Companies that hire out equipment for weddings, fairs and company parties need a photo booth that goes to the guests. The product is a roaming photo booth service robot. An attendant drives it by radio; guests choose a picture on its screen, are photographed with a flash, and take away a print. It should look like a friendly figure with a head and arms.

It works indoors on hard floors and short carpet, among adults and children who lean on it, pull at it and reach into gaps. It travels by van. Staff must be able to stop it at once, move it by hand with a flat battery, and change paper and fuses on site. It must not drive while it is charging.

The maker builds event machines in small lots. It can keep only a handful of injection moulds, and the machine that trims its body panels clears 250 mm of depth.

| Need | Target or limit |
|---|---|
| Volume | 150 a year |
| Width, depth, height | at most 550, 700, 1,650 mm |
| Mass | at most 60 kg, lifted by two people |
| Screen | upright format, 24 inch or more, top edge at most 1,250 mm up |
| Camera | 1.1 to 1.4 m up; aims 40° to each side and 12° up and down while the base stands still |
| Prints | 100 x 150 mm |
| Supply | 24 V nominal; 5 h at 150 W average |
| Driving | 0.4 m/s or more; climbs a 1:12 ramp and holds there without power |
| Stability | not overturned by a horizontal pull of 13% of its weight, from any side, at any height |
| Hand loads | 30 N on the screen; 150 N down on an arm; 250 N down on a ledge or up on a push handle; 400 N on each lifting point |

## Design

**What can go wrong at a party**

The hard requirement is stability. Screen, camera and flash must sit at face height on a narrow base. I expect about 53.3 kg, or 523 N, with the centre of mass about 400 mm up. A pull of 13% is then 68 N. At the top of the screen, 1.13 m up, that is 77 N m; at the top of a figure 1.49 m tall it is 101 N m. The base must resist both; as drawn it resists only the first.

**Where the wheels stand**

One layout puts the drive wheels in the middle, with castors in front and behind. With unsprung wheels it fails at the foot of a ramp: on a base 416 mm long, the middle hangs 208/12/2 = 9 mm above the floor, and the drive is lost. I put two 150 mm drive wheels 145 mm behind the middle and two 50 mm swivel castors in front, so that on a flat floor all four carry weight.

The castors have a short trail of 15 mm. They stand 158 mm ahead of the middle and still swivel inside the skirt. Forward, the robot resists 523 N x 0.154 m = 80.5 N m, or 71 N at the top of the screen.

Sideways, the line from castor to tyre passes only 128 mm from the centre of mass: 523 x 0.128 / 1.13 = 59 N, which is too little. A steel skid inside each side of the hem, 6 mm off the floor, catches the robot after about 4°. The lever is then 166 mm, which gives about 77 N. Two fixed castors in the tail, 10 mm off the floor, do the same backward. At the foot of a 1:12 ramp they drop 113/12 = 9.4 mm, so they do not lift the drive wheels.

**Driving, holding and stopping**

The ramp needs 44 N, rolling about 10 N, and starting at 0.5 m/s² another 27 N. That is 81 N x 0.075 m / 2 = 3.0 N m a wheel. Each 60 W motor gives 0.191 x 50 x 0.8 = 7.6 N m through its 50:1 gearhead, whose bearings carry the wheel. At 60 rpm the robot does 0.47 m/s.

A spring-applied brake on each motor holds 0.06 x 50 / 0.075 = 40 N at the floor. The pair gives 80 N against the ramp's 44 N. Two latching levers in the tail release the brakes for pushing by hand.

A mushroom button on the back cuts the wheels, pan and tilt and leaves the computer on. Once closed, the brakes stop the robot in 53.3 x 0.47² / 2 / 80 = 0.07 m on the level, or 0.16 m down the ramp. Plugging in the charger opens the contactor of the drives.

**A steel spine inside a soft body**

The shells could carry the load, but then every seam would work loose. Instead, a 4 mm steel plate, 25 x 2 mm square tube and two masts carry the drives, battery, printer, electronics, screen and head. A 71 N pull at the top of the screen puts 23 N m into each mast at its lowest nut hole. On about 1 cm³ that is 23 MPa, against 235 MPa for S235 steel. The parts are laser-cut, sawn or bent, and welded in a jig, which needs no hard tooling.

The handle screws to 16 mm studs welded through the masts. With 250 N at the grip each stud sees 14 N m, or 36 MPa. Two lifting bars of 16 x 2 mm tube hang inside the hem; 400 N at mid-span gives at most 49 MPa.

**Shells that fit the trimming machine**

At 150 a year, injection moulds for a skirt 645 mm tall are out of reach, and printing it would need many joints. The skirt and torso are vacuum-formed ABS halves with 3° of draft and a seam at each side. The rear flares to 310 mm over the wheels, more than the trimmer clears, so behind 226 mm it becomes a separate bonded cap.

Only four shapes get injection moulds: the service bezel, the two shoulder halves and the head's rear cover. The front of the head, the arms, the collar and the blocks and ribs inside the shells are laser-sintered PA12, which allows undercuts and bosses without tools.

**Screen and arms**

A 27 inch touchscreen leans back 15°, with its top edge at 1,130 mm. It hangs in keyholes on two steel brackets while it is screwed on. Its lower edge stands 55 mm ahead of the skirt, which leaves room for toes.

Moving arms would add pinch points and motors, and they do nothing for a picture. The arms are fixed. A 150 N lean on the forearm, 128 mm ahead of the mast, makes 19 N m. Two 10 mm steel pins 30 mm apart take it, at 640 N each; on the 4 mm ABS floor that is 16 MPa.

**A head that aims the camera**

Turning the whole robot would aim sideways but not up, and would take the screen away from the guests. So the camera sits in a head that pans 45° each way and tilts 15° each way.

Pan uses a stepper and a 16:48 toothed belt, rated at 0.9 N m on the neck. A 3 kg head of about 0.03 kg m², started at 4 rad/s², needs 0.12 N m plus friction. Two 6805 bearings 40 mm apart over their outer faces carry the hollow aluminium shaft.

Tilt is harder, because the head is nose-heavy: I estimate 0.08 N m looking up, 0.33 level and 0.56 looking down. The servo is rated at 0.85 N m and could hold this, but without power the head would drop. A 0.38 N/mm spring on a 50 mm arm supplies 0.33 N m when level. In 15° its length changes by 13 mm, which changes the torque by 0.25 N m, so it follows the load closely. Two 6801 bearings carry the weight, not the servo. A rounded knuckle on the neck keeps the head's opening closed to 3 mm at every tilt.

**Battery, printer and leads**

The 25.6 V, 36 Ah pack lies on the chassis plate, where its 7.5 kg helps stability. The printer sits above it on a drawer with 250 mm of travel, behind a locked hatch, and prints pass through a 170 x 20 mm slot. Fuses, main switch and charge socket sit on a chassis panel behind a window, so the rear skirt carries no leads.

Power runs up the right side and signals down the left. The head's leads pass through the 17 mm bore of the neck shaft, with slack for the twist. Screen, head and back panel unplug.

**Building and servicing it**

The welded frame gets castors and drives first, then battery, printer and electronics, and is tested before any shell goes on. Neck bearings and belt follow, then front skirt, arms, front torso and screen, then the rear shells and the head. With the rear skirt off, a wheel comes off its hub with four bolts.

**Check against the brief**

- Volume: four injection moulds are within a handful. Whether the shop can build 150 a year isn't shown; the hours for each robot are to be worked out. The deepest formed half is 227 mm, within the trimmer's 250.
- Size: met, at 470 x 592 x 1,490 mm against 550 x 700 x 1,650.
- Mass: about 53 kg by estimate; to be weighed.
- Screen: met, 27 inch with its top at 1,130 mm, against 24 inch and 1,250 mm.
- Camera: met, 1.21 to 1.26 m up over the whole tilt, within 1.1 to 1.4, with 45° and 15° of aim against 40° and 12°.
- Prints: met, by a 100 x 150 mm printer with a mouth 108 mm wide.
- Supply: met, a 24 V system on a 25.6 V pack. Running time: 750 of 922 Wh, or 81%; to be tested.
- Speed: met, 0.47 m/s against 0.4. Ramp: met by calculation for climbing and for holding.
- Stability: up to the top of the screen 71 N at worst against 68 by calculation; the margin is thin and rests on an estimated centre of mass, so it is to be tested. **Missed at the top of the flash**, where 54 N forward overturns it. Before release the castors and skids must move at least 40 mm forward, and the drive wheels and skids at least 28 mm outward, and the hem with them, for a lever of 0.13 x 1.49 m = 194 mm, or further if weighing puts the centre of mass nearer the castors. That leaves 15 of the 55 mm of toe room and gives the front skirt a bonded cap too, and the pull across the front corners and the skids' clearance on a ramp must be worked out again. The model has none of these changes yet: its castors, skids, drive wheels and hem are still in their old places.
- Hand loads: 30 N at the screen's top edge makes 34 N m, against the 78 N m that lifts the front. A bracket screw then takes 30 x 0.325 / 0.1 / 2 + 30 / 4 = 56 N, 16 mm from the web: about 18 MPa on a 34 mm strip of the 3 mm steel; met. Handle and lifting bars are met by calculation. The arm's bonded joint is to be tested, as is the print tray at 250 N, whose load ends in hinge screws in ABS.
- Short carpet: not shown. The motors can push with 2 x 7.6 / 0.075 = 203 N, but the castors' drag, and how far they sink with the skids 6 mm up, are to be measured.
- Gaps: **open**. Fingers fit under the hem, 45 mm up beside the driven tyres, and into the 26 mm slot of the brake levers. Behind the screen, a hand fits through the 143 x 150 mm window in the chest and reaches the leads. The hem needs a brush strip, the slot a flap, and the window a cover around the screen's brackets.

There are other weak spots. The small castors do not climb a 10 mm sill without a threshold ramp, so two rubber wedges, 10 mm high, 300 mm long and 500 mm wide, must come with the robot, one for each side of the sill; they have yet to be drawn. Reversing is the worst case, because the castors then swing round to 92 mm ahead of the skids. With the castors still 92 mm short of the sill and the drive wheels 241 mm past it, the skids sink 92/30 x 241/333 + 241/30 x 92/333 = 4.4 mm towards the sill, of their 6 mm. The castors must be ordered with the 15 mm trail, or they strike the hem. The pan has no brake, so the head can be turned by hand when the power is off. For the van, a locking pin for the neck and a way to lash the robot down must be added.

design.py (build123d, millimetres) builds the pieces and their assembly, and ends with product, the parts list, where each made piece names the folder of its shop programs. Its other words: bodies: what moves as one, the first standing still; joins: how the copies of a body hold; joints: a tree, each at 0 in the pose drawn; stops: copies that meet at the end of a range; couples: gears, screws, belts and cables; rolls: how it runs on the floor; springs: their two ends; cables: drawn only; order: each copy with the way it comes from, and how far; show: about six seconds of the product at work; along: threaded on before the wire is fixed; bends: pressed aside as the other moves; yearly: how many are made in a year; spec: the ratings, loads, sizes and flows of such a product; drives: what moves each axis; tools: tool points with their payload. Part 1 of 5:

FILE: design.py
"""Roaming photo booth robot. It faces -y; left and right are the robot's own."""

import math
from bisect import bisect
from functools import cache
from itertools import accumulate, zip_longest

from build123d import *


# Body. A row is: height, half width, half depth, offset, fullness (2 is an ellipse).
BODY_ROWS = ((27, 208, 201, 0, 2.6), (38, 223, 216, 0, 2.6), (51, 231, 224, 0, 2.6), (74, 235, 227, 0, 2.6), (115, 235, 227, 0, 2.6),
             (185, 231, 222, 0, 2.6), (280, 222, 211, 0, 2.6), (400, 205, 191, 0, 2.6), (515, 185, 165, 0, 2.6), (580, 169, 146, 0, 2.6),
             (640, 151, 124, 0, 2.6), (690, 134, 104, 0, 2.6), (735, 123, 92, 0, 2.6), (790, 120, 88, 0, 2.7), (900, 123, 89, 0, 3),
             (990, 127, 90, 0, 3), (1040, 126, 88, 0, 3), (1072, 118, 83, 0, 2.8), (1096, 97, 73, 0, 2.5), (1112, 72, 62, 0, 2.2),
             (1126, 56, 53, 0, 2), (1142, 50, 49, 0, 2))
TAIL_ROWS = ((304, 3.8), (307, 3.8), (309, 3.8), (310, 3.8), (306, 3.7), (266, 3.2))  # half depth and fullness at the lowest heights, where the rear flares over the wheels
HEM, WAIST, NECKLINE = 45, 690, 1126
TAIL_SEAM, TAIL_LAP, TAIL_SHEET = 226, 12, 3.5  # behind it the tail is a cap, bonded to blocks and bezel, so that each piece fits under the router
SKIRT_SHEET, SKIRT_WALL, TORSO_SHEET, TORSO_WALL = 5, 3, 4, 2.7  # sheet, and the wall that it draws out to
DRAFT = 3  # of the formed halves, which meet in a seam at each side
SEAM, GLUE = 0.3, 0.1  # half the gap of a seam; bond line
PRINT_WALL, MOULD_WALL, MOULD_DRAFT, MOULD_ROUND = 2.5, 2.6, 1, 1.2
LAMP_Z, LAMP_SLOT, LAMP_DEPTH, LAMP_STRIP = 72, (316, 28), 8, (270, 14)
RANGER_Z, RANGER_PITCH, RANGER_D, RANGER_SCREWS, RANGER_BACK = 185, 28, 16, 58, 211
HEM_SCREW, HEM_FOOT, REAR_BLOCK_Z, REAR_BLOCK_HOLE = (180, -105), 10, 128, 5.5
RIB_Z = (699, 960)  # screws that draw the front and rear halves onto the masts
LEG_D, LEG_BORE, LEG_FLOOR, FLOAT_HOLE = 18, 13, 7.5, 7  # the shells' screws float in such holes, under washers
RIB_INSERT, RIB_FLANGE, LIMITER_D, LIMITER_HEAD = (7, 8), (15, 1.5), 9, (12, 1)  # the rib screws clamp only steel: flange, mast and limiter
CHEST_WINDOW, CHEST_WINDOW_Z = (143, 150), 805

# Collar, neck and arms
COLLAR_ROWS = ((1112, 68, 62, 0, 2.2), (1134, 68, 61, 0, 2.2), (1145, 66, 58, 0, 2.2), (1150, 58, 52, 0, 2.1), (1151, 46, 45, 0, 2))
BOW_Z, BOW_SPAN, BOW_KNOT = 1133, 124, (26, 21)
NECK_D, NECK_Z = 80, (1132, 1189)
KNUCKLE, KNUCKLE_GAP, KNUCKLE_BACK = (41, 36, 69), 3, 1212  # half width, radius at its sides and in its middle; gap to the head; top at the rear
SHOULDER_X, SHOULDER_Z, SHOULDER_PEG = 164, 1016, (31, 52)
SHOULDER_PIN, SHOULDER_PINS = (10, 32), 30  # two steel pins in each mast keep the arm from turning
NOTCH_D, NOTCH_X, NOTCH_DEPTH, NOTCH_RISE = 40, 135, 18, 26  # in the rim of the torso, for the peg
SHOULDER_ROWS = tuple((*row, 2.4, 3.4) for row in ((0, 47, 59, 3), (10, 46, 57.5, 2.5), (21, 41.5, 52.5, 0), (29, 31, 43, -5), (32.5, 19, 30, -8), (34, 4, 6, -10)))  # from its seam outward
ARM_ROWS = ((SHOULDER_X, 0, 978, 25, 33), (SHOULDER_X, 0, 956, 25, 33), (162, 4, 905, 28, 36), (160, 8, 850, 28, 33), (156, 0, 812, 26, 30), (151, -28, 788, 23, 27),
            (148, -70, 778, 20, 23), (147, -105, 775, 15, 18), (147, -128, 774, 12, 28), (147, -148, 773, 9, 26), (147, -160, 773, 4, 14))  # x, y, z, two radii
ARM_CUP_Z, ARM_CUP_GLUE = 985, 0.2  # rim and bond line of the cup on top of each arm, inside the shoulder
FINGER_D, FINGER_Y, FINGER_SLOT = 10, (-152, -178), (24, 14)  # each hand holds the screen's housing

# Screen: x across, y back from the glass, z up along it
SCREEN_SIZE, SCREEN_CORNER, SCREEN_LEAN, SCREEN_TOP = (376, 650), 16, 15, (-114, 1130)
RIM_WIDTH, RIM_DEPTH, RIM_ROUND = 10, 12, 4
HOUSING_DEPTH, HOUSING_SHEET, HOUSING_WALL, HOUSING_TAPER, HOUSING_CORNER = 36, 3, 2.7, 30, 24
VESA, SCREEN_PORT, KEYHOLE = 100, 44, (8, 7)  # VESA 100 x 100, M4; cable port; eye and drop of the keyholes
RIM_SCREWS, STANDOFF = (155, 290), (20, 8, 7)  # the panel's M4 holes along its edge; length, stud and flats
HOUSING_VENT, HOUSING_VENTS = (24, 5), [(x, z) for x in (-148, 148) for z in range(20, 200, 20)]
POD_AT, POD_TOE, POD_REACH = (128, -65, 1161), 10, 32
POD_CORNER, POD_ROUND, POD_RING, POD_BEZEL, SPEAKER_D = 40.5, 14, 10, 46, 38
POD_ROWS = ((10, 1), (32, 0.97), (48, 0.87), (60, 0.68), (66, 0.42))  # distance back, size
POD_SCREWS_Z, POD_PORT_Z = (268, 296), 282

# Head: its origin is on the tilt axis. A row is: distance along, half width, half height, middle, fullness above and below.
TILT_Z, NOD = 1220, 6
HEAD_ROWS = ((-74, 96, 104, 60, 2.45, 2.8), (-40, 99, 108, 61, 2.3, 2.5), (0, 99, 109, 63, 2.2, 2.15), (32, 95, 105, 64, 2.15, 2.05),
             (66, 82, 90, 64, 2.05, 2), (92, 58, 64, 64, 2, 2), (106, 32, 35, 64, 2, 2), (111, 6, 6, 64, 2, 2))
HEAD_SEAM, COVER_FLOOR = 32, 2.5
FACE_BACK, FACE_Z, FACE_FULLNESS, FACE_OPENING = 68, 60, (2.45, 2.85), (89, 94)
FACE_ROWS = tuple((h, a, b, FACE_Z, *FACE_FULLNESS) for h, a, b in ((FACE_BACK, 99, 106), (72, 100, 107), (77, 98.5, 105.5), (80, 95, 101), (81, 90, 95)))
VISOR_SEAT, VISOR_SHEET, VISOR_WALL = 77, 2, 1.9
VISOR_ROWS = ((70, 92, 97, FACE_Z, *FACE_FULLNESS), (VISOR_SEAT, 88.5, 93.5, FACE_Z, *FACE_FULLNESS), (85, 81, 86, FACE_Z, 2.4, 2.7), (93, 70, 74, FACE_Z, 2.3, 2.5),
              (101, 52, 55, FACE_Z, 2.15, 2.25), (106, 29, 31, FACE_Z, 2, 2), (108, 4, 4, FACE_Z, 2, 2))
EYE_X, EYE_Z, EYE_D, PUPIL_D = 46, 82, 30, 24
EYE_BOARD, EYE_SCREWS, EYE_DEPTH, EYE_SOCKETS = (46, 34), 38, 14, (-4, 4)
LENS_Z, LENS_HOLE = 20, 50
EAR_AT, EAR_D, EAR_FACE, EAR_TIP = (-4, 78), (68, 48), 111, 121
CROWN_Y, CROWN_D, CROWN_TOP = -4, 88, 192
FLASH_Z, FLASH_D, FLASH_Y, DOME_D, DOME_RISE, FOOT_D = 231, 70, (-44, 48), 65, 22, 36
FLASH_SCREWS_Y, FLASH_PAD = (-15, 7), 165
HEAD_FRAME_SCREWS = [(s * x, z) for x, z in ((72, 82), (52, 124)) for s in (-1, 1)]
HEAD_COVER_SCREWS = [(s * x, z) for x, z in ((76, 32), (43, 144)) for s in (-1, 1)]

# Head tilt and camera aim
TILT_LIMIT, AIM_LIMIT = 15, 20
YOKE_X, YOKE_T, YOKE_SCREWS, YOKE_BORE = 33, 3, 24, 22
SERVO_CASE, SERVO_UP, SERVO_DOWN, SERVO_OFFSET, SERVO_HOLES, SERVO_EAR, SERVO_SPLINE = (40.4, 20), 10, 26.7, 10.1, (49.5, 10), 2.5, (5.9, 11.6, 15.4)
TRUNNION_D, TRUNNION_FLATS, TILT_BEARING_X, CHEEK_X, TILT_STOP_RADIUS = 12, 8, 49, 55.5, 25
TILT_BEARING, CAP, CAP_CORNER, CAP_SPAN, CAP_LIP = (14.9, 21, 5), (59, 27), 5, 42.4, 19  # 6801: inner ring, outside, width
WEB_Y, HEAD_FRAME_T, CHEEK_Z = -58, 3, (-12, 66)
YOKE_TOP, YOKE_ANCHOR, HEAD_ANCHOR, ANCHOR_D, ANCHOR_EYE = (42, 58), (12, 50), (-42, 56), 6, 10  # right and left cheek; y and z from the tilt axis
SPRING_WIRE, SPRING_D, SPRING_COILS, SPRING_FREE = 0.8, 9, 20, 31  # 0.38 N/mm on an arm of 50 balances the head: 0.08 N m looking up, 0.33 level, 0.56 down
CAMERA, CAMERA_LENS, CAMERA_Y, AIM_Y, CRADLE_X, CRADLE_T, AIM_STOP = (36, 24, 36), (28, 21), -66, -78, 24, 4, (11, 300)  # stop: radius, bearing

# Head pan
PAN_LIMIT, PAN_TEETH, BELT_PITCH, BELT_TEETH, BELT_WIDTH, PAN_CENTRES, BELT_Z = 45, (16, 48), 3, 70, 9, 54.86, 1065
NECK_BEARING, NECK_BEARING_SPAN, NECK_BOLTS = (25, 37, 7), 40, 54  # 6805
SHAFT_D, SHAFT_BORE, SHAFT_END, SHAFT_FLANGE, CIRCLIP = 28, 17, 1000, (46, 6), (23.9, 1.2)  # DIN 471 for 25
PULLEY_SCREW_Z, STOP_RADIUS, STOP_PIN, HOME_RADIUS = 1080, 40, (6, 30), 54
STEPPER, STEPPER_HOLES, STEPPER_PILOT = (42.3, 60), 31, 22  # NEMA 17

# Frame
TUBE, TUBE_WALL, TUBE_CORNER = 25, 2, 3
PLATE_Z, PLATE_T = 110, 4
PLATE_CORNERS = ((95, -206), (140, -187), (198, -124), (221, -70), (221, 130), (160, 256), (114, 290))
WELD_TAB, GROMMET, GROMMET_Y = (14, 3), (15, 20, 25), -182  # grommet: bore, hole, lip
POST_AT, RAIL_Z, MAST_X, MAST_TOP, BRACE_Z = (120, 96), 436, 80, 1045, 895
BRACKET_T, BRACKET_H, SLEEVE_D = 3, 136, 10
SKIRT_POST_Y, SKIRT_POST_H = 205, 28
BAR, BAR_AT, BAR_SPAN, BAR_DROP, BAR_BEND = (16, 2), (196, -13), 134, 66, 32  # a lifting bar inside each side of the hem, abreast of the centre of mass
HANDLE_Z, HANDLE_Y, HANDLE_RISE, HANDLE_GRIP, HANDLE_FLOOR, STUD, STUD_TAP = 912, 86, 50, (24, 16), 12, (16, 100), 18  # on the back, to push and steady the robot by
RIVET_NUT, CLINCH = (6, 8.4, 11), {3: (4.2, 6.3, 1.5), 4: (5.4, 7.9, 2)}  # hole, head, length
CLIP_D, CLIP_W, CLIP_T, CLIP_GRIP, CLIP_REACH = 10, 10, 1.2, 2.6, 13  # P-clip: bundle, band, both legs, from bundle to screw

# Two fixed castors in the tail and a skid inside each side of the hem, all clear of the floor, catch it if it is rocked.
WHEEL_D, WHEEL_W, WHEEL_X, WHEEL_Y, WHEEL_RIM, WHEEL_BOLTS = 150, 40, 174, 145, 120, 46
MOTOR_X, GEARHEAD, MOTOR, BRAKE, MOTOR_PILOT, MOTOR_HOLES, AXLE_D, AXLE_L, KEY = 140, (60, 58), (57, 55), (42, 20), 38, 47, 14, 40, (5, 25)
HUB_D, HUB_FLANGE, HUB_Z, KEYWAY = 28, 60, (5, 28, 36, 41), 2.3
CARRIER_T, CARRIER_W, CARRIER_TABS, CARRIER_SLOT = 4, 110, 70, 19
CASTOR_AT, CASTOR_D, CASTOR_H, CASTOR_PLATE, CASTOR_HOLES, CASTOR_TRAIL = (88, 173), 50, 70, (42, 60), (30, 48), 15  # a short trail, so that they stand well forward and still swivel inside the hem
TAIL_CASTOR_AT, TAIL_GAP = (84, 258), 10  # enough for the foot of a 1:12 ramp
TAIL_CASTOR_PLATE, TAIL_CASTOR_HOLES = (60, 60), (48, 48)
SKID_X, SKID_GAP = 196, 6  # middle of its shoe; enough for the crest of a 1:12 ramp
SKID_T, SKID_TOE, SKID_TOE_TOP, SKID_ROOT, SKID_TABS = 5, 14, 20, 52, 30  # sheet; width and top of the toe; width at the plate; pitch of its tabs
SHOE_H, SHOE_WALL, SHOE_SOLE, SHOE_PLAY, SHOE_ROUND, SHOE_LEAD = 13, 2, 3, 0.25, 3, 0.5
LEVER_REACH, LEVER_THROW, LEVER_STIRRUP, LEVER_SLOT = 158, 10, (10, 27), (116, 26)  # hand release of each brake; its stirrup's width and reach; the slot for both in the tail

# Battery, printer and the back of the body
BATTERY, BATTERY_Y, BATTERY_TRAY_W, STRAP_AT, STRAP_W, STRAP_T = (172, 296, 88), -15, 112, (99, 60), 24, 1.5
PRINTER, PRINTER_FEET, DRAWER_Z, OUTLET, OUTLET_Z, MOUTH_Y = (208, 240, 198), (160, 180), 230, (170, 20), 350, 151  # outlet for 100 x 150 prints
SLIDE, SLIDE_FRONT, SLIDE_Z, SLIDE_FIXED_HOLES, SLIDE_MOVING_HOLES = (250, 35, 12.7), 133, 210, (37, 229), (65, 195)
DRAWER_FLANGE, DRAWER_FLOAT = 16, 2  # its left side is an angle that shifts to suit the slides
BEZEL, BEZEL_Z, BEZEL_CORNER, BEZEL_WALL, BEZEL_FLANGE = (260, 298), 295, 15, 3, 10
NICHE_Z, STEP_Y, STEP_WINDOW = 184, 232, (156, 25)
SWITCH_Y, SWITCH_Z, SWITCH_PANEL, FUSES_X, SWITCH_X, CHARGE_X = 226, 164, (170, 20), -38, 22, 58
HATCH, HATCH_Y, HATCH_Z, HATCH_OPEN, HINGE_Z, HINGE_HOLES, LOCK_AT = (225, 250), 146, 312, 100, (240, 390), (16, 26), (90, 305)
CATCHER, CATCHER_Z, CATCHER_SLOPE, CATCHER_WALL = (116, 115), 270, 35, 14  # the print tray: width, length; its walls' height at the tip
CATCHER_FLANGE, CATCHER_FLANGE_Z, CATCHER_SCREWS = 19, (284, 338), (138, 38)
BUFFER, BUFFER_AT, KEEPER_Y = (16, 8), (40, 215), 130.2
BACK_PANEL, BACK_PANEL_Z, BACK_PANEL_Y, FAN, FAN_HOLES, FAN_Z, STOP_Z = (100, 262), 899, 83, (80, 25), 71.5, (870, 954), 797

# Electrics. A unit is: length, width, height.
SHEET_T = 2
POWER_PANEL_Z, ELECTRONICS_Z = (258, 402), (488, 647)
DRIVER, DRIVER_AT = (96, 62, 26), (40, -70)
FUSE_BLOCK, CONTACTOR, CONVERTER = (52, 20, 24), (46, 44, 36), (56, 56, 26)
PORT, INLINE_PLUG, INLINE_Z = (13, 9, 4), (26, 8), 700  # a unit's socket; an in-line connector's length and height
POWER_UNITS_AT = ((43, 290, 90), (-43, 290, 0), (43, 368, 0), (-43, 368, -90))  # y, z and turn: every socket faces free room
COMPUTER, COMPUTER_Z, COMPUTER_HOLES, SMALL_UNIT, SMALL_UNITS_AT = (116, 112, 38), 552, 75, (38, 26, 14), (33, 640)
BOARD, BOARD_T, BOARD_Z, BOARD_HOLES, BOARD_STANDOFF = (170, 100), 1.6, 568, (160, 90), 10
BOARD_SOCKETS = {"12 V": (64, -41), "6 V": (46, -41), "contactor": (29, -41), "right driver": (11, -41), "left driver": (-9, -41), "ranger": (-29, -41), "lamp": (-47, -41),
                 "receiver": (-64, -41), "stepper": (64, 41), "screen lights": (46, 41), "servo": (27, 41), "head lights": (8, 41), "flash": (-7, 41), "home": (-22, 41),
                 "back panel": (-42, 41), "charger": (-62, 41)}

SCREEN = Pos(0, *SCREEN_TOP) * Rot(-SCREEN_LEAN, 0, 0) * Pos(0, 0, -SCREEN_SIZE[1] / 2)
HEAD = Pos(0, 0, TILT_Z) * Rot(NOD, 0, 0)
FORE, AFT = Plane.XZ, Plane((0, 0, 0), (-1, 0, 0), (0, 1, 0))
UP, DOWN, FRONT, REAR = (0, 0, 1), (0, 0, -1), (0, -1, 0), (0, 1, 0)
SIDES = (-1, 1)
CORNERS = [(i, j) for j in SIDES for i in SIDES]
FOOTED = (Align.CENTER, Align.CENTER, Align.MIN)


# ---------------------------------------------------------------- features

def at(point, way=UP):
    """A place whose z points the given way."""
    return Plane(point, (0, 1, 0) if abs(way[0]) == 1 else (1, 0, 0), way).location


def box(x0, x1, y0, y1, z0, z1, mode=Mode.ADD):
    with Locations(((x0 + x1) / 2, (y0 + y1) / 2, (z0 + z1) / 2)):
        Box(abs(x1 - x0), abs(y1 - y0), abs(z1 - z0), mode=mode)


def pegs(d, length, places, mode=Mode.ADD):
    """Round bars that run down from each place, as a screw's shank does; a negative length runs up."""
    with Locations(*places):
        Cylinder(d / 2, abs(length), align=(Align.CENTER, Align.CENTER, Align.MAX if length > 0 else Align.MIN), mode=mode)


def holes(d, depth, places):
    pegs(d, depth, places, Mode.SUBTRACT)


def drafted(d, length, places, mode=Mode.ADD):
    """Like pegs, but growing by a mould's draft as they run up from each place."""
    with Locations(*places):
        Cone(d / 2, d / 2 + length * math.tan(math.radians(MOULD_DRAFT)), length, align=FOOTED, mode=mode)


def turned(profile, place=Location(), mode=Mode.ADD):
    """A profile of (radius, height) revolved about the z of a place."""
    with BuildSketch(Plane(place * Plane.XZ.location)) as section:
        with BuildLine():
            Polyline(*profile, close=True)
        make_face()
    revolve(section.sketch, Axis(place.position, Plane(place).z_dir), mode=mode)


def window(plane, size, corner, depth, centre=(0, 0), mode=Mode.SUBTRACT, taper=0.0):
    """A rounded rectangle extruded from a plane; a stadium if the corner is half its height."""
    with BuildSketch(plane) as outline:
        with Locations(centre):
            SlotOverall(*size) if corner >= size[1] / 2 else RectangleRounded(*size, corner)
    extrude(outline.sketch, depth, dir=plane.z_dir, taper=taper, mode=mode)


def ports(places, length=PORT[0]):
    """Keyed sockets on a bought unit; a plug bottoms at each place."""
    _, width, height = PORT
    for place in places:
        window(Plane(place), (length, width), 1, height, mode=Mode.ADD)
        window(Plane(place), (length - 2, width - 2), 0.5, height)
        with Locations(place * Pos(length / 2 - 1.3, 0, height / 2)):
            Box(1, 1.5, height)


def creases(shape):
    """The edges at which two faces meet at an angle."""
    def angle(edge):
        normals = [face.normal_at(edge @ 0.5) for face in shape.faces() if any(edge.is_same(e) for e in face.edges())]
        return normals[0].get_angle(normals[-1])
    return [edge for edge in shape.edges() if angle(edge) > 20]


def folded(plane, path, thickness, radius, width):
    """Sheet bent along the middle line path, extruded by half the width to both sides of the plane."""
    path = [Vector(p) for p in path]
    ways = [(b - a).normalized() for a, b in zip(path, path[1:])]
    pairs = list(zip([ways[0], *ways], [*ways, ways[-1]]))
    across = [(u + v).cross(Vector(UP)) * (thickness / 2 / (1 + u.dot(v))) for u, v in pairs]
    with BuildSketch(plane) as section:
        with BuildLine():
            Polyline(*[p + n for p, n in zip(path, across)], *[p - n for p, n in zip(path, across)][::-1], close=True)
        make_face()
        for p, n, (u, v) in list(zip(path, across, pairs))[1:-1]:
            for side in SIDES:
                fillet(section.vertices().sort_by_distance(p + n * side)[0], radius + thickness * (side * u.cross(v).Z > 0))
    extrude(section.sketch, width / 2, both=True)


@cache
def blended(rows):
    """A smooth run through rows, by the distance along them, that never overshoots them; and its length."""
    run = [0, *accumulate(math.dist(a[:3], b[:3]) for a, b in zip(rows, rows[1:]))]
    rates = [[(v - u) / (t - s) for u, v in zip(a, b)] for a, b, s, t in zip(rows, rows[1:], run, run[1:])]
    slopes = [rates[0], *([2 * p * q / (p + q) if p * q > 0 else 0 for p, q in zip(a, b)] for a, b in zip(rates, rates[1:])), rates[-1]]

    def row(distance):
        k = min(max(bisect(run, distance) - 1, 0), len(rows) - 2)
        h = run[k + 1] - run[k]
        t = (distance - run[k]) / h
        return [(1 + 2 * t) * (1 - t) ** 2 * a + t * (1 - t) ** 2 * h * p + t * t * (3 - 2 * t) * b + t * t * (t - 1) * h * q
                for a, b, p, q in zip(rows[k], rows[k + 1], slopes[k], slopes[k + 1])]
    return row, run[-1]


def spot(row, angle, draft=0):
    """The point of a row's outline at that angle."""
    height, a, b, middle, *fullness = row
    c, s = math.cos(angle), math.sin(angle)
    n = fullness[-1 if s < 0 else 0]
    r = (abs(c) ** n + abs(s) ** n) ** (-1 / n)
    return Vector(r * c * (a + b * r * s * math.tan(math.radians(draft))), middle + b * r * s, height)


ALL_ROUND = [math.radians(270 + 11.25 * k) for k in range(32)]
HALF_ROUND = [math.radians(172 + 7 * k) for k in range(29)]


def ring_through(points):
    return Wire([Edge.make_spline(points, periodic=True, parameters=list(range(len(points) + 1)))])


@cache
def hull(rows, inset=0.0, half=None, span=(-9999, 9999), step=10):
    """The solid lofted through rows, inset from their skin. half: picks the columns of one half, which has draft and reaches a little past the seam."""
    (whole, length), draft, wires = blended(rows), DRAFT if half else 0, []

    def row(distance):
        values = whole(distance)
        return [values[k] for k in half] if half else values
    inside = [s for s in (length * k / 1200 for k in range(1201)) if span[0] <= row(s)[0] <= span[1]]
    count = max(round((inside[-1] - inside[0]) / step), 5)
    for k in range(count + 1):
        s, points = inside[0] + (inside[-1] - inside[0]) * k / count, []
        for t in HALF_ROUND if half else ALL_ROUND:
            along = spot(row(s + 1), t, draft) - spot(row(s - 1), t, draft)
            around = spot(row(s), t + 0.01, draft) - spot(row(s), t - 0.01, draft)
            points.append(spot(row(s), t, draft) - around.cross(along).normalized() * inset)
        if k in (0, count):
            points = [Vector(p.X, p.Y, sum(q.Z for q in points) / len(points)) for p in points]
        wires.append(Wire([Edge.make_spline(points, parameters=list(range(len(points)))), Edge.make_line(points[-1], points[0])]) if half else ring_through(points))
    return Solid.make_loft(wires)


def body(inset, z0, z1, side=-1):
    """The room within the body's skin, from a little under z0 to a little over z1: its front (-1) or rear (1) half."""
    rows = tuple((*row, *(tail or row[2::2])) for row, tail in zip_longest(BODY_ROWS, TAIL_ROWS))
    half = hull(rows, inset, (0, 1, 2, 3, 4) if side < 0 else (0, 1, 5, 3, 6), (z0 - 12, z1 + 12))
    return half if side < 0 else half.rotate(Axis.Z, 180)


def lining(outer, inner, z0, z1, side=-1):
    """Keeps of the part what lies between two depths under the body's skin."""
    add(body(outer, z0, z1, side), mode=Mode.INTERSECT)
    add(body(inner, z0, z1, side), mode=Mode.SUBTRACT)


def oval(plane, a, b, middle, fullness, depth, mode=Mode.ADD):
    outline = Face(ring_through([spot((0, a, b, middle, *fullness), t) for t in ALL_ROUND]))
    extrude(plane * outline, depth, dir=plane.z_dir, mode=mode)


def hexagon(plane, size, inset=0.0):
    with BuildSketch(plane) as outline:
        RegularPolygon(POD_CORNER * size - inset / math.cos(math.pi / 6), 6)
        fillet(outline.vertices(), POD_ROUND * min(size + 0.2, 1) - inset)
    return outline.sketch


# ---------------------------------------------------------------- places of screws and units

PLATE_TOP, MAST_FOOT, NECK_PLATE_TOP = PLATE_Z + PLATE_T, RAIL_Z + TUBE, MAST_TOP + PLATE_T
AXLE_Z, BATTERY_Z, HOUSING_BACK = WHEEL_D / 2, PLATE_TOP + SHEET_T, HOUSING_DEPTH + HOUSING_WALL
SLIDE_X, PANEL_X = POST_AT[0] - TUBE / 2, -POST_AT[0] - TUBE / 2 - SHEET_T
DRAWER_X, SLIDE_STROKE, SHAFT_TOP = SLIDE_X - SLIDE[2], SLIDE[0] / 2, NECK_Z[1] - 3
BEZEL_OPENING = ((BEZEL[0] + 7, BEZEL[1] + 7), BEZEL_CORNER + 3.5)
SKID_MIDDLE = POST_AT[0] + SKID_TABS / 2 - SKID_X  # of its root: the inner tab lies under a front post
HINGE_AT = (-HATCH[0] / 2 - 0.5, HATCH_Y + 2)
TAB_X, PEG_REACH, PEG_FLOOR, SLEEVE_HEAD = CRADLE_X + 0.8, SHOULDER_X - MAST_X - TUBE / 2, 4, (16, 1.5)


def grid(pitch_x, pitch_y, place=Location()):
    return [place * Pos(i * pitch_x / 2, j * pitch_y / 2) for i, j in CORNERS]


def sunk(places, depth):
    return [p * Pos(0, 0, -depth) for p in places]


def flipped(places, depth=0):
    return [p * Rot(180, 0, 0) for p in sunk(places, depth)]


def ears(place, unit):
    """The two screws of a potted unit."""
    return [place * Pos(s * (unit[0] / 2 + 5), 0, 2) for s in SIDES]


castors = [Pos(s * CASTOR_AT[0], -CASTOR_AT[1], CASTOR_H) * Rot(0, 0, -90) for s in SIDES]
tail_castors = [Pos(s * TAIL_CASTOR_AT[0], TAIL_CASTOR_AT[1], CASTOR_H + TAIL_GAP) * Rot(0, 0, -90) for s in SIDES]
skids = [Pos(s * SKID_X, -POST_AT[1], 0) * Rot(0, 0, 90 - 90 * s) for s in SIDES]
pillars = [p for c in castors for p in grid(*CASTOR_HOLES, c)]
tail_pillars = [p for c in tail_castors for p in grid(*TAIL_CASTOR_HOLES, c)]
castor_bolts = flipped(pillars + tail_pillars, 2)
pillar_screws = [Pos(p.position.X, p.position.Y, PLATE_TOP) for p in pillars + tail_pillars]
drives = [Plane((s * MOTOR_X, WHEEL_Y, AXLE_Z), (0, s, 0), (s, 0, 0)).location for s in SIDES]
motors = [drives[0] * Rot(0, 0, 180), drives[1]]
BRAKE_PIVOT = at((0, 0, -GEARHEAD[1] - MOTOR[1] - BRAKE[1] / 2), REAR)
motor_bolts = grid(MOTOR_HOLES, MOTOR_HOLES, Pos(0, 0, CARRIER_T))
wheel_bolts = [Rot(0, 0, 45 + 90 * k) * Pos(WHEEL_BOLTS / 2, 0, HUB_Z[3]) for k in range(4)]
strap_screws = grid(2 * STRAP_AT[0], 2 * STRAP_AT[1], Pos(0, 0, BATTERY_Z + STRAP_T))
hem_screws = [Pos(s * HEM_SCREW[0], HEM_SCREW[1], PLATE_TOP + HEM_FOOT) for s in SIDES]
rear_block_seats = [at((s * POST_AT[0], SKIRT_POST_Y + TUBE / 2, REAR_BLOCK_Z), REAR) for s in SIDES]
rear_block_screws = sunk(rear_block_seats, -LEG_FLOOR)
drivers = [at((s * DRIVER_AT[0], DRIVER_AT[1], PLATE_Z), DOWN) * Rot(0, 0, 90) for s in SIDES]
driver_screws = [p for d in drivers for p in ears(d, DRIVER)]
grommets = [Pos(s * DRIVER_AT[0], GROMMET_Y, PLATE_TOP) for s in SIDES]
power_units = [at((PANEL_X, y, z), (-1, 0, 0)) * Rot(0, 0, turn) for y, z, turn in POWER_UNITS_AT]
power_unit_screws = [p for place, unit in zip(power_units, (CONVERTER, CONTACTOR, CONVERTER, CONVERTER)) for p in ears(place, unit)]
power_panel_screws = [at((PANEL_X, j * POST_AT[1], z), (-1, 0, 0)) for j in SIDES for z in POWER_PANEL_Z]
tray_screws = [at((s * MAST_X, TUBE / 2 + SHEET_T, z), REAR) for s in SIDES for z in ELECTRONICS_Z]
computer_screws = grid(COMPUTER_HOLES, COMPUTER_HOLES, at((0, TUBE / 2 + SHEET_T, COMPUTER_Z), REAR))
small_units = [at((s * SMALL_UNITS_AT[0], TUBE / 2, SMALL_UNITS_AT[1]), FRONT) for s in SIDES]
small_unit_screws = [p for u in small_units for p in ears(u, SMALL_UNIT)]
controller = Pos(0, TUBE / 2 + BOARD_STANDOFF, BOARD_Z) * AFT.location
board_holes = [*grid(*BOARD_HOLES), Location()]
board_screws = [controller * hole * Pos(0, 0, BOARD_T) for hole in board_holes]
slides = [Plane((s * SLIDE_X, SLIDE_FRONT, SLIDE_Z), REAR, (-s, 0, 0)).location for s in SIDES]
slide_screws = [p * Pos(-x, 0, 1) for p in slides for x in SLIDE_FIXED_HOLES]
drawer_screws = flipped([p * Pos(-x, 0, SLIDE[2] - 1) for p in slides for x in SLIDE_MOVING_HOLES])
printer_screws = flipped(grid(*PRINTER_FEET, Pos(0, 0, DRAWER_Z - SHEET_T)))
angle_screws = sunk(printer_screws[1::2], -SHEET_T)
hinges = [Pos(*HINGE_AT, z) for z in HINGE_Z]
hinge_screws = {s: [at((HINGE_AT[0] + s * HINGE_HOLES[0] / 2, HATCH_Y + 1, z + j * HINGE_HOLES[1] / 2), REAR) for z in HINGE_Z for j in SIDES] for s in SIDES}
catcher_screws = grid(*CATCHER_SCREWS, at((0, HATCH_Y + SHEET_T, sum(CATCHER_FLANGE_Z) / 2), REAR))
buffers = [at((s * BUFFER_AT[0], HATCH_Y - SHEET_T, BUFFER_AT[1]), FRONT) for s in SIDES]
lock = at((LOCK_AT[0], HATCH_Y, LOCK_AT[1]), REAR)
fuse_block, main_switch, charge_socket = [at((x, SWITCH_Y, SWITCH_Z), REAR) for x in (FUSES_X, SWITCH_X, CHARGE_X)]
fuse_screws = ears(fuse_block, FUSE_BLOCK)
switch_panel_screws = [Pos(s * (SWITCH_PANEL[0] / 2 - 5), SWITCH_Y - SWITCH_PANEL[1] + 6, PLATE_TOP + SHEET_T) for s in SIDES]
stop_button = at((0, BACK_PANEL_Y, STOP_Z), REAR)
fans = [at((0, BACK_PANEL_Y - 3, z), REAR) for z in FAN_Z]
fan_screws = [p for f in fans for p in grid(FAN_HOLES, FAN_HOLES, f * Pos(0, 0, 3))]
fan_guards = flipped(fans, FAN[1])
fan_nuts = [p for g in fan_guards for p in grid(FAN_HOLES, FAN_HOLES, g * Pos(0, 0, 1.6))]
ranger_screws = [at((s * RANGER_SCREWS / 2, -RANGER_BACK - 6, RANGER_Z), FRONT) for s in SIDES]
rib_inserts = [[at((s * MAST_X, -TUBE / 2 - RIB_FLANGE[1], z), REAR) for s in SIDES] for z in RIB_Z]
rib_limiters = [[at((s * MAST_X, TUBE / 2 + LEG_FLOOR, z), REAR) for s in SIDES] for z in RIB_Z]
rib_washers = sunk(rib_limiters[0] + rib_limiters[1], -LIMITER_HEAD[1])
handle_seats = [at((s * MAST_X, HANDLE_Y, HANDLE_Z), REAR) for s in SIDES]
shoulders = [Rot(0, 0, turn) * at((SHOULDER_X, 0, SHOULDER_Z), (1, 0, 0)) for turn in (180, 0)]
shoulder_bolts = sunk(shoulders, PEG_REACH - PEG_FLOOR)
shoulder_pins = [p * Pos(0, j * SHOULDER_PINS / 2, SHOULDER_PIN[1] - PEG_REACH - TUBE) for p in shoulders for j in SIDES]
neck_bolts = [Rot(0, 0, 45 + 90 * k) * Pos(NECK_BOLTS / 2, 0, NECK_PLATE_TOP) for k in range(4)]
stepper = Pos(0, -PAN_CENTRES, MAST_TOP)
stepper_screws = grid(STEPPER_HOLES, STEPPER_HOLES, stepper * Pos(0, 0, PLATE_T))
pulley_screws = [at((s * (SHAFT_D / 2 + 5), 0, PULLEY_SCREW_Z), (s, 0, 0)) for s in SIDES]
yoke_screws = grid(YOKE_SCREWS, YOKE_SCREWS, Pos(0, 0, NECK_Z[1] + YOKE_T))
servos = [Plane((s * YOKE_X, 0, TILT_Z), DOWN, (s, 0, 0)).location for s in SIDES]
servo_screws = grid(*SERVO_HOLES, Pos(-SERVO_OFFSET, 0, 17))
tilt_stop = Pos(-TILT_STOP_RADIUS, 0, CHEEK_X - 0.5 - YOKE_X)
anchors = [at((YOKE_X + SERVO_EAR, YOKE_ANCHOR[0], TILT_Z + YOKE_ANCHOR[1]), (1, 0, 0)), HEAD * at((CHEEK_X, *HEAD_ANCHOR), (-1, 0, 0))]
anchor_eyes = [(anchor * Pos(0, 0, ANCHOR_EYE)).position for anchor in anchors]
balance_spring = Plane(anchor_eyes[0], (1, 0, 0), anchor_eyes[1] - anchor_eyes[0]).location * Pos(0, 0, (ANCHOR_D + SPRING_WIRE / 2) / 2)
SPRING_FITTED = round((anchor_eyes[1] - anchor_eyes[0]).length - ANCHOR_D - SPRING_WIRE / 2, 1)
vesa_screws = grid(VESA, VESA, at((0, HOUSING_BACK + BRACKET_T, 0), REAR))
rim_screws = [at((i * RIM_SCREWS[0], HOUSING_BACK, j * RIM_SCREWS[1]), REAR) for j in (-1, 0, 1) for i in (-1, 0, 1) if i or j]
screen_standoffs = sunk(rim_screws, HOUSING_WALL + STANDOFF[0])
pods = [Pos(s * POD_AT[0], *POD_AT[1:]) * Rot(0, 0, s * POD_TOE) * Pos(0, -POD_REACH, 0) * FORE.location for s in SIDES]
POD_ELBOW_Z = (SCREEN * Pos(0, 0, POD_PORT_Z)).position.Z - (POD_AT[1] - (SCREEN * Pos(0, 0, POD_PORT_Z)).position.Y) * math.tan(math.radians(SCREEN_LEAN))
pod_screws = [at((s * POD_AT[0], HOUSING_DEPTH, z), FRONT) for s in SIDES for z in POD_SCREWS_Z]
frame_inserts = [at((x, WEB_Y, z), REAR) for x, z in HEAD_FRAME_SCREWS]
cover_inserts = [at((x, HEAD_SEAM, z), REAR) for x, z in HEAD_COVER_SCREWS]
flash_screws = [at((0, y, FLASH_PAD), DOWN) for y in FLASH_SCREWS_Y]
flash_inserts = [at((0, y, FLASH_Z - FLASH_D / 2 + 2), DOWN) for y in FLASH_SCREWS_Y]
flash_wire = at((0, CROWN_Y, FLASH_PAD), DOWN)
flash_mouth = at((0, FLASH_Y[0], FLASH_Z), FRONT)
flash_lamp = flash_mouth * Pos(0, 0, -32)
lamp_screws = [flash_lamp * Pos(s * 19, 0, 3) for s in SIDES]
ear_caps = [at((s * EAR_FACE, *EAR_AT), (s, 0, 0)) for s in SIDES]
aim_pivots = [at((s * CRADLE_X, AIM_Y, LENS_Z), (s, 0, 0)) for s in SIDES]
aim_stops = [Pos(Vector(0, AIM_STOP[0], 0).rotate(Axis.X, AIM_STOP[1])) * pivot for pivot in aim_pivots]
eye_screws = flipped([Pos(s * EYE_SCREWS / 2, 0, -EYE_DEPTH - BOARD_T) for s in SIDES])
finger_holes = [at((s * ARM_ROWS[-1][0], HOUSING_BACK, round((SCREEN.inverse() * Pos(0, FINGER_Y[1] + 7, ARM_ROWS[-1][2])).position.Z, 1)), REAR) for s in SIDES]
stop_pin = Pos(0, STOP_RADIUS, MAST_TOP + 0.5 + STOP_PIN[1])
post_clips = [[at((POST_AT[0] + TUBE / 2, j * POST_AT[1], z), (1, 0, 0)) for z in POWER_PANEL_Z] for j in SIDES]
clip_seats = [*post_clips[0], Pos(0, 0, MAST_FOOT), at((0, TUBE / 2, BRACE_Z), REAR), *post_clips[1]]
rivet_nuts = sunk(slide_screws, 1) + sunk(power_panel_screws + tray_screws, SHEET_T) + clip_seats + rear_block_seats
panel_nuts, drawer_nuts, module_nuts = flipped(power_unit_screws + fuse_screws, 2 + SHEET_T), flipped(drawer_screws, 1 + SHEET_T), flipped(small_unit_screws, 2 + SHEET_T)
hatch_nuts = flipped(hinge_screws[1], 1 + SHEET_T) + flipped(catcher_screws, 2 * SHEET_T)
computer = at((0, TUBE / 2, COMPUTER_Z), FRONT)
screen_plug, back_plug = [at((s * (MAST_X - TUBE / 2), 0, INLINE_Z), (-s, 0, 0)) for s in SIDES]
head_plug = at((YOKE_X + SERVO_EAR - YOKE_T, 0, TILT_Z + SERVO_OFFSET), (-1, 0, 0))

# The sockets of the bought units, each in its unit's own coordinates
BATTERY_PORTS = {name: at((x, BATTERY_Y + BATTERY[1] / 2, z), REAR) for name, x, z in (("load", SWITCH_X - 3, 136), ("charger", CHARGE_X, SWITCH_Z), ("data", 70, 148))}
MOTOR_PORT = at((-MOTOR[0] / 2, 0, DRIVER_AT[0] - MOTOR_X), (-1, 0, 0))
DRIVER_PORTS = {"motor": at((-DRIVER[0] / 2, 16, 17), (-1, 0, 0)), "supply": at((DRIVER[0] / 2, 16, 17), (1, 0, 0)), "signal": at((DRIVER[0] / 2, -16, 17), (1, 0, 0))}
CONVERTER_PORTS = {"in": at((CONVERTER[0] / 2, 17, 14), (1, 0, 0)), "out": at((0, -CONVERTER[1] / 2, 14), FRONT)}
CONTACTOR_PORTS = {"in": at((11, CONTACTOR[1] / 2, 27), REAR), "drivers": at((-6, CONTACTOR[1] / 2, 12), REAR), "coil": at((13, -CONTACTOR[1] / 2, 31), FRONT)}
FUSE_PORTS = {"plus": at((FUSE_BLOCK[0] / 2 - PORT[2], 0, -16), (1, 0, 0)), **{name: at((x, FUSE_BLOCK[1] / 2 - PORT[2], -16), REAR) for name, x in (("minus", 14), ("earth", -4))},
              **{name: at((x, 0, -FUSE_BLOCK[2]), DOWN) for name, x in (("drives", -19.5), ("printer", -6.5), ("6 V", 6.5), ("12 V", 19.5))}}
COMPUTER_PORTS = {"12 V": at((-COMPUTER[0] / 2, -32, 31.5), (-1, 0, 0)), "controller": at((COMPUTER[0] / 2, 16, 31.5), (1, 0, 0)), "screen": at((30, 38, COMPUTER[2])),
                  "printer": at((30, -38, COMPUTER[2])), "battery": at((COMPUTER[0] / 2, -32, 31.5), (1, 0, 0)),
                  "camera": at((0, COMPUTER[1] / 2, 27.5), REAR), "amplifier": at((-COMPUTER[0] / 2, 16, 31.5), (-1, 0, 0))}
SMALL_UNIT_PORTS = {"in": at((0, 0, SMALL_UNIT[2])), "out": at((0, SMALL_UNIT[1] / 2, 8.5), REAR)}
SCREEN_PORTS = [at((s * 12, 24, -8), REAR) for s in SIDES]
PRINTER_PORT = at((-CLIP_REACH, -PRINTER[1] / 2, 330), FRONT)
CAMERA_PORT = at((0, CAMERA_Y + CAMERA[1] / 2, LENS_Z - 4), REAR)


def visor_hull(inset=0.0):
    return FORE * hull(VISOR_ROWS, inset, step=6)


def head_hull(inset=0.0):
    return AFT * hull(HEAD_ROWS, inset)


@cache
def eyes():
    """The eyes sit square to the visor."""
    hits = [min(visor_hull().find_intersection_points(Axis((s * EYE_X, -200, EYE_Z), REAR)), key=lambda hit: hit[0].Y) for s in SIDES]
    return [Plane(point, Vector(UP).cross(normal), normal).location for point, normal in hits]


# ---------------------------------------------------------------- skirt and torso

def half_shell(z0, z1, wall, side):
    box(-250, 250, side * SEAM, side * 330, z0, z1)
    lining(0, wall, z0, z1, side)


def make_front_skirt():
    with BuildPart() as skirt:
        half_shell(HEM, WAIST - SEAM, SKIRT_WALL, -1)
        window(FORE, LAMP_SLOT, LAMP_SLOT[1] / 2, 250, (0, LAMP_Z))
        holes(RANGER_D + 1, 30, [at((s * RANGER_PITCH / 2, -235, RANGER_Z), FRONT) for s in SIDES])
        holes(6.5, 30, sunk(ranger_screws, -15))
    return skirt.part


def rear_shell():
    half_shell(HEM, WAIST - SEAM, SKIRT_WALL, 1)
    window(AFT, *BEZEL_OPENING, 330, (0, BEZEL_Z))


def make_rear_skirt():
    with BuildPart() as skirt:
        rear_shell()
        box(-250, 250, TAIL_SEAM - SEAM, 330, 0, WAIST, Mode.SUBTRACT)
    return skirt.part


def make_tail_cap():
    with BuildPart() as cap:
        rear_shell()
        box(-250, 250, 0, TAIL_SEAM + SEAM, 0, WAIST, Mode.SUBTRACT)
        window(AFT, LEVER_SLOT, LEVER_SLOT[1] / 2, 330, (0, AXLE_Z))
        holes(LEG_D + 0.4, -130, rear_block_screws)
    return cap.part


def torso_shell(side):
    half_shell(WAIST + SEAM, NECKLINE, TORSO_WALL, side)
    with BuildSketch(AFT) as notches:
        with Locations(*[(s * NOTCH_X, SHOULDER_Z) for s in SIDES]):
            SlotCenterToCenter(NOTCH_RISE, NOTCH_D, rotation=90)
    extrude(notches.sketch, NOTCH_DEPTH, both=True, mode=Mode.SUBTRACT)


def make_front_torso():
    with BuildPart() as torso:
        torso_shell(-1)
        window(FORE, CHEST_WINDOW, 6, 120, (0, CHEST_WINDOW_Z))
    return torso.part


def make_rear_torso():
    with BuildPart() as torso:
        torso_shell(1)
        window(AFT, (BACK_PANEL[0] + 1, BACK_PANEL[1] + 1), 12.5, 120, (0, BACK_PANEL_Z))
        holes(LEG_D + 0.4, -90, rib_limiters[1])
        holes(STUD[0] + 2, HANDLE_Y, handle_seats)
    return torso.part

def make_lamp_tray():
    with BuildPart() as pocket:
        window(FORE, LAMP_SLOT, LAMP_SLOT[1] / 2, 250, (0, LAMP_Z), Mode.ADD)
        add(body(LAMP_DEPTH, 45, 95), mode=Mode.SUBTRACT)
        box(-170, 170, -150, 0, 40, 100, Mode.SUBTRACT)
    with BuildPart() as tray:
        window(FORE.offset(150), (LAMP_SLOT[0] + 14, LAMP_SLOT[1] + 14), LAMP_SLOT[1], 100, (0, LAMP_Z), Mode.ADD)
        lining(SKIRT_WALL + GLUE, LAMP_DEPTH + 2, 45, 95)
        add(pocket.part, mode=Mode.SUBTRACT)
        holes(6, 40, [at((0, -235, LAMP_Z + 5), FRONT)])  # for the strip's lead
    return tray.part


def make_lamp_strip():
    with BuildPart() as strip:
        window(FORE.offset(150), LAMP_STRIP, LAMP_STRIP[1] / 2, 100, (0, LAMP_Z), Mode.ADD)
        lining(LAMP_DEPTH - 5, LAMP_DEPTH - 0.2, 45, 95)
        with BuildPart(mode=Mode.SUBTRACT):  # grooves between the lamps
            with Locations((0, -200, LAMP_Z)), GridLocations(12, 0, 21, 1):
                Box(3, 80, 20)
            add(body(LAMP_DEPTH - 3.5, 45, 95), mode=Mode.SUBTRACT)
    return strip.part


def make_ranger_mount():
    with BuildPart() as mount:
        window(FORE.offset(RANGER_BACK), (RANGER_SCREWS + 16, 26), 5, 20, (0, RANGER_Z), Mode.ADD)
        add(body(SKIRT_WALL + GLUE, RANGER_Z - 15, RANGER_Z + 15), mode=Mode.INTERSECT)
        holes(RANGER_D + 0.6, 30, [at((s * RANGER_PITCH / 2, -235, RANGER_Z), FRONT) for s in SIDES])
        holes(3.4, 10, ranger_screws)
        holes(6.5, -10, ranger_screws)
    return mount.part


def hem_block(hand):
    """Stands on the chassis plate, and is screwed down from above."""
    (x, y), top = HEM_SCREW, PLATE_TOP + 56
    with BuildPart() as block:
        box(hand * (x - 10), hand * 240, y - 30, y + 22, PLATE_TOP + 2, top)
        add(body(SKIRT_WALL + GLUE + 3, PLATE_Z, top), mode=Mode.SUBTRACT)
        box(hand * (x - 10), hand * 240, y - 10, y + 10, PLATE_TOP, PLATE_TOP + HEM_FOOT)
        add(body(SKIRT_WALL + GLUE, PLATE_Z, top), mode=Mode.INTERSECT)
        holes(FLOAT_HOLE, HEM_FOOT, hem_screws)
    return block.part


def make_left_hem_block():
    return hem_block(1)


def make_right_hem_block():
    return hem_block(-1)


def spigot_leg(seat, z0, z1):
    """Runs from the frame out through a hole in the rear shell, which locates it, and ends flush with the skin."""
    with BuildPart() as leg:
        pegs(LEG_D, -130, [seat])
        add(body(0, z0, z1, 1), mode=Mode.INTERSECT)
    add(leg.part)
    holes(LEG_BORE, -130, sunk([seat], -LEG_FLOOR))


def rear_block(hand):
    """Backs the seam of the tail cap. Its foot stands on the chassis plate, and a screw from behind draws it onto a skirt post"""
    x, z0, z1, seat = hand * POST_AT[0], HEM, BEZEL_Z, rear_block_seats[hand > 0]
    with BuildPart() as block:
        box(x - hand * 24, hand * 250, TAIL_SEAM, 330, PLATE_TOP - 24, REAR_BLOCK_Z + 13)
        box(hand * 140, hand * 250, TAIL_SEAM - TAIL_LAP, TAIL_SEAM + TAIL_LAP, HEM + 15, SWITCH_Z + 6)
        add(body(SKIRT_WALL + GLUE + 4, z0, z1, 1), mode=Mode.SUBTRACT)
        box(x - 4, x + 4, 255, 330, PLATE_TOP, REAR_BLOCK_Z)
        add(body(SKIRT_WALL + GLUE, z0, z1, 1), mode=Mode.INTERSECT)
        spigot_leg(seat, z0, z1)
        holes(REAR_BLOCK_HOLE, -LEG_FLOOR, [seat])
    return block.part


def make_left_rear_block():
    return rear_block(1)


def make_right_rear_block():
    return rear_block(-1)


def seam_tab(z0, z1, wall):
    """Bonded into one half, it tucks in behind the other."""
    with BuildPart() as tab:
        box(100, 250, -14, 0, z0, z1)
        lining(wall + GLUE, wall + GLUE + 3.2, z0, z1)
        mirror(about=Plane.XZ)
    return tab.part


def make_skirt_tab():
    return seam_tab(230, 520, SKIRT_WALL)


def make_torso_tab():
    return seam_tab(760, 930, TORSO_WALL)


def rib_legs(level, side):
    pegs(LEG_D, -100, flipped(rib_inserts[level]) if side < 0 else sunk(rib_limiters[level], LEG_FLOOR))


def rib_holes(level, side):
    if side < 0:
        holes(RIB_INSERT[0], RIB_INSERT[1] + 3, rib_inserts[level])
    else:
        holes(LIMITER_D, LEG_FLOOR, rib_limiters[level])
        holes(LEG_BORE, -100, rib_limiters[level])


def make_rib_insert():
    """Its flange bears on the mast, so the screw's preload does not pull on the plastic."""
    (d, length), (flange, t) = RIB_INSERT, RIB_FLANGE
    with BuildPart() as insert:
        turned([(2.5, t), (flange / 2, t), (flange / 2, 0), (d / 2, 0), (d / 2, 0.5 - length), (d / 2 - 0.5, -length), (2.5, -length)])
    return insert.part


def waist_rib(side):
    z0, z1 = WAIST - 20, WAIST + 20
    with BuildPart() as rib:
        box(-150, 150, side * SEAM, side * 130, z0, z1)
        add(body(SKIRT_WALL + GLUE + 3.5, z0, z1, side), mode=Mode.SUBTRACT)
        rib_legs(0, side)
        add(body(SKIRT_WALL + GLUE, z0, z1, side), mode=Mode.INTERSECT)
        rib_holes(0, side)
    return rib.part


def make_front_waist_rib():
    return waist_rib(-1)


def make_rear_waist_rib():
    return waist_rib(1)


def make_chest_rib():
    z0, z1 = RIB_Z[1] - 15, RIB_Z[1] + 15
    with BuildPart() as rib:
        box(-MAST_X - 14, MAST_X + 14, -120, -40, z0, z1)
        add(body(TORSO_WALL + GLUE + 3, z0, z1), mode=Mode.SUBTRACT)
        rib_legs(1, -1)
        add(body(TORSO_WALL + GLUE, z0, z1), mode=Mode.INTERSECT)
        rib_holes(1, -1)
    return rib.part


def chest_post(hand):
    z0, z1 = RIB_Z[1] - 15, RIB_Z[1] + 15
    with BuildPart() as post:
        box(hand * (MAST_X - 18), hand * (MAST_X + 18), 40, 120, z0, z1)
        add(body(TORSO_WALL + GLUE + 3, z0, z1, 1), mode=Mode.SUBTRACT)
        add(body(TORSO_WALL + GLUE, z0, z1, 1), mode=Mode.INTERSECT)
        spigot_leg(at((hand * MAST_X, TUBE / 2, RIB_Z[1]), REAR), z0, z1)
        holes(LIMITER_D, LEG_FLOOR, rib_limiters[1])
    return post.part


def make_left_chest_post():
    return chest_post(1)


def make_right_chest_post():
    return chest_post(-1)


def make_back_panel():
    """Carries the stop button and two fans behind their grilles"""
    (w, h), z0, z1 = BACK_PANEL, BACK_PANEL_Z - 145, BACK_PANEL_Z + 145
    with BuildPart() as panel:
        window(AFT.offset(40), (w + 16, h + 16), 20, 80, (0, BACK_PANEL_Z), Mode.ADD)
        lining(TORSO_WALL + GLUE, TORSO_WALL + GLUE + 3, z0, z1, 1)
        with BuildPart():
            window(AFT.offset(BACK_PANEL_Y - 3), BACK_PANEL, 12, 20, (0, BACK_PANEL_Z), Mode.ADD)
            add(body(0, z0, z1, 1), mode=Mode.INTERSECT)
        window(AFT.offset(BACK_PANEL_Y), (w - 6, h - 6), 9, 20, (0, BACK_PANEL_Z))
        window(AFT.offset(BACK_PANEL_Y - 3), (w - 6, h - 6), 9, -20, (0, BACK_PANEL_Z))
        with BuildSketch(AFT.offset(BACK_PANEL_Y)):
            for z in FAN_Z:
                for rise in range(-32, 33, 8):
                    with Locations((0, z + rise)):
                        SlotOverall(2 * math.sqrt(38 ** 2 - rise ** 2), 4.5)
        extrude(amount=-3, mode=Mode.SUBTRACT)
        holes(4.5, 3, fan_screws)
        holes(22.3, 3, [stop_button])  # IEC 60947 22 mm button
    return panel.part


def bezel_tub(inset):
    """The niche in the rear skirt, from its outside inward: deep for the hatch, over a shallow step that frames the switch panel."""
    back, step, ledge = HATCH_Y - SHEET_T - BEZEL_WALL + inset, STEP_Y - BEZEL_WALL + inset, NICHE_Z - BEZEL_WALL + inset
    with BuildPart() as tub:
        window(AFT.offset(back), (BEZEL[0] - 2 * inset, BEZEL[1] - 2 * inset), BEZEL_CORNER - inset, 190, (0, BEZEL_Z), Mode.ADD, -MOULD_DRAFT)
        with BuildSketch(Plane.YZ) as section:
            Polygon((100, 100), (step, 100), (step, ledge), (100, ledge + (step - 100) * math.tan(math.radians(MOULD_DRAFT))), align=None)
            fillet(section.vertices().sort_by_distance((step, ledge))[0], MOULD_ROUND + inset)
        extrude(amount=BEZEL[0], both=True, mode=Mode.SUBTRACT)
        fillet([edge for edge in creases(tub.part) if edge.center().Y < step + 1], BEZEL_WALL + MOULD_ROUND - inset)
    return tub.part


def bezel_skin(out):
    return body(-GLUE - out, BEZEL_Z - 190, BEZEL_Z + 190, 1)


def make_service_bezel():
    """Lines the opening in the rear skirt"""
    floor, outside, inside = HATCH_Y - SHEET_T, bezel_tub(0), bezel_tub(BEZEL_WALL)
    with BuildPart() as bezel:
        window(AFT.offset(100), [size + 2 * BEZEL_FLANGE for size in BEZEL], BEZEL_CORNER + BEZEL_FLANGE, 230, (0, BEZEL_Z), Mode.ADD)
        add(bezel_skin(0), mode=Mode.SUBTRACT)
        add(outside)
        add(bezel_skin(MOULD_WALL), mode=Mode.INTERSECT)
        add(inside, mode=Mode.SUBTRACT)
        fillet(bezel.faces().filter_by(lambda face: face.inner_wires()).sort_by(Axis.Y)[-1].inner_wires()[0].edges(), 2 * MOULD_ROUND)
        with BuildPart():  # keeper: on its ramps the lock's cam draws the hatch shut
            window(FORE.offset(BEZEL_WALL - floor), (2.6, 40), 1, 12, (HATCH[0] / 2 + 1, LOCK_AT[1]), Mode.ADD, MOULD_DRAFT)
            with BuildSketch(Plane.YZ):
                Polygon(*[(y, LOCK_AT[1] + z) for y, z in ((KEEPER_Y, 8), (KEEPER_Y, -8), (KEEPER_Y + 3, -22), (floor, -22), (floor, 22), (KEEPER_Y + 3, 22))], align=None)
            extrude(amount=BEZEL[0], mode=Mode.INTERSECT)
        pegs(7.5, 4, sunk(hinge_screws[-1], 1))
        drafted(7, 5.5, sunk(hinge_screws[-1], 10.5))
        window(AFT.offset(100), (HATCH[0] - 6, HATCH[1] - 6), 3, 50, (0, HATCH_Z))
        with BuildSketch(AFT.offset(STEP_Y)):  # air inlets
            with Locations(*[(s * 101, SWITCH_Z + 2) for s in SIDES]), GridLocations(0, 8, 1, 3):
                SlotOverall(30, 4)
        extrude(amount=-BEZEL_WALL, mode=Mode.SUBTRACT)
        holes(2.3, 10, sunk(hinge_screws[-1], 1))
        window(AFT.offset(STEP_Y), STEP_WINDOW, 4, -BEZEL_WALL, (0, SWITCH_Z))
    return bezel.part


# ---------------------------------------------------------------- collar, neck, arms

def collar_half(side):
    add(hull(COLLAR_ROWS, step=5))
    box(-80, 80, side * SEAM, -side * 80, 1100, 1160, Mode.SUBTRACT)


def collar_seat(side):
    add(body(-GLUE, 1095, 1140, side), mode=Mode.SUBTRACT)
    holes(NECK_D + 3, 60, [Pos(0, 0, 1160)])


def make_front_collar():
    with BuildPart() as collar:
        collar_half(-1)
        with BuildPart():  # the bow tie's wings lie on the collar
            with BuildSketch(FORE) as wings:
                Polygon((8, BOW_Z - 8), (BOW_SPAN / 2, BOW_Z - 15), (BOW_SPAN / 2, BOW_Z + 14), (8, BOW_Z + 9), align=None)
                fillet(wings.vertices().group_by(Axis.X)[-1], 6)
                mirror(about=Plane.YZ)
            extrude(amount=80)
            with BuildSketch(Plane.XY.offset(BOW_Z)):
                with Locations((0, -12)):
                    Ellipse(68, 55)
            extrude(amount=20, both=True, mode=Mode.INTERSECT)
            box(-80, 80, -14, 0, 1100, 1160, Mode.SUBTRACT)
        with BuildPart() as knot:
            with Locations((0, -62, BOW_Z)):
                Box(BOW_KNOT[0], 18, BOW_KNOT[1])
            fillet(knot.edges(), 4)
        collar_seat(-1)
    return collar.part


def make_rear_collar():
    with BuildPart() as collar:
        collar_half(1)
        collar_seat(1)
    return collar.part


def knuckle(grow):
    """Turned about the tilt axis, which is its x."""
    half, side, middle = KNUCKLE
    with BuildPart() as part:
        with BuildSketch():
            with BuildLine():
                Polyline((-half - grow, side), (-half - grow, 0), (half + grow, 0), (half + grow, side))
                EllipticalCenterArc((0, side), half + grow, middle - side + grow, start_angle=0, arc_size=180)
            make_face()
        revolve(axis=Axis.X)
    return part.part


def make_neck_sleeve():
    """Its knuckle fills the head's opening at every tilt, so that no finger gets in. Its bush centres the yoke, and keeps the cables off the steel."""
    r, (z0, z1), bush = NECK_D / 2, NECK_Z, YOKE_BORE / 2 - 0.2
    outside, inside = Pos(0, 0, TILT_Z) * knuckle(0), Pos(0, 0, TILT_Z) * knuckle(-PRINT_WALL)
    with BuildPart() as sleeve:
        with BuildSketch(Plane.YZ):
            Polygon((-80, z0), (80, z0), (80, KNUCKLE_BACK), (55, KNUCKLE_BACK), (0, z1), (-80, z1), align=None)
        extrude(amount=NECK_D, both=True)
        add(outside, mode=Mode.INTERSECT)
        add(inside, mode=Mode.SUBTRACT)
        holes(NECK_D - 2, z1 - z0, [Pos(0, 0, z1)])
        turned([(r, z0), (r, z1), (bush, z1), (bush, z1 + YOKE_T), (bush - 0.6, z1 + YOKE_T + 1),
                (SHAFT_BORE / 2 + 0.6, z1 + YOKE_T + 1), (SHAFT_BORE / 2, z1 + YOKE_T), (SHAFT_BORE / 2, SHAFT_TOP), (SHAFT_FLANGE[0] / 2 + 0.2, SHAFT_TOP),
                (SHAFT_FLANGE[0] / 2 + 0.2, SHAFT_TOP - 2.5), (SHAFT_FLANGE[0] / 2 + 0.7, SHAFT_TOP - 3), (r - PRINT_WALL, SHAFT_TOP - 3), (r - PRINT_WALL, z0)])
        holes(4.5, 10, yoke_screws)
    return sleeve.part


def shoulder_hull(inset=0.0):
    return hull(SHOULDER_ROWS, inset, step=6)


def arm_socket(mode):
    _, _, z, across, along = ARM_ROWS[0]
    with BuildSketch(Plane.XZ.offset(SHOULDER_Z - z - 1)) as section:
        Ellipse(along + GLUE, across + GLUE)
    extrude(section.sketch, 70, mode=mode)
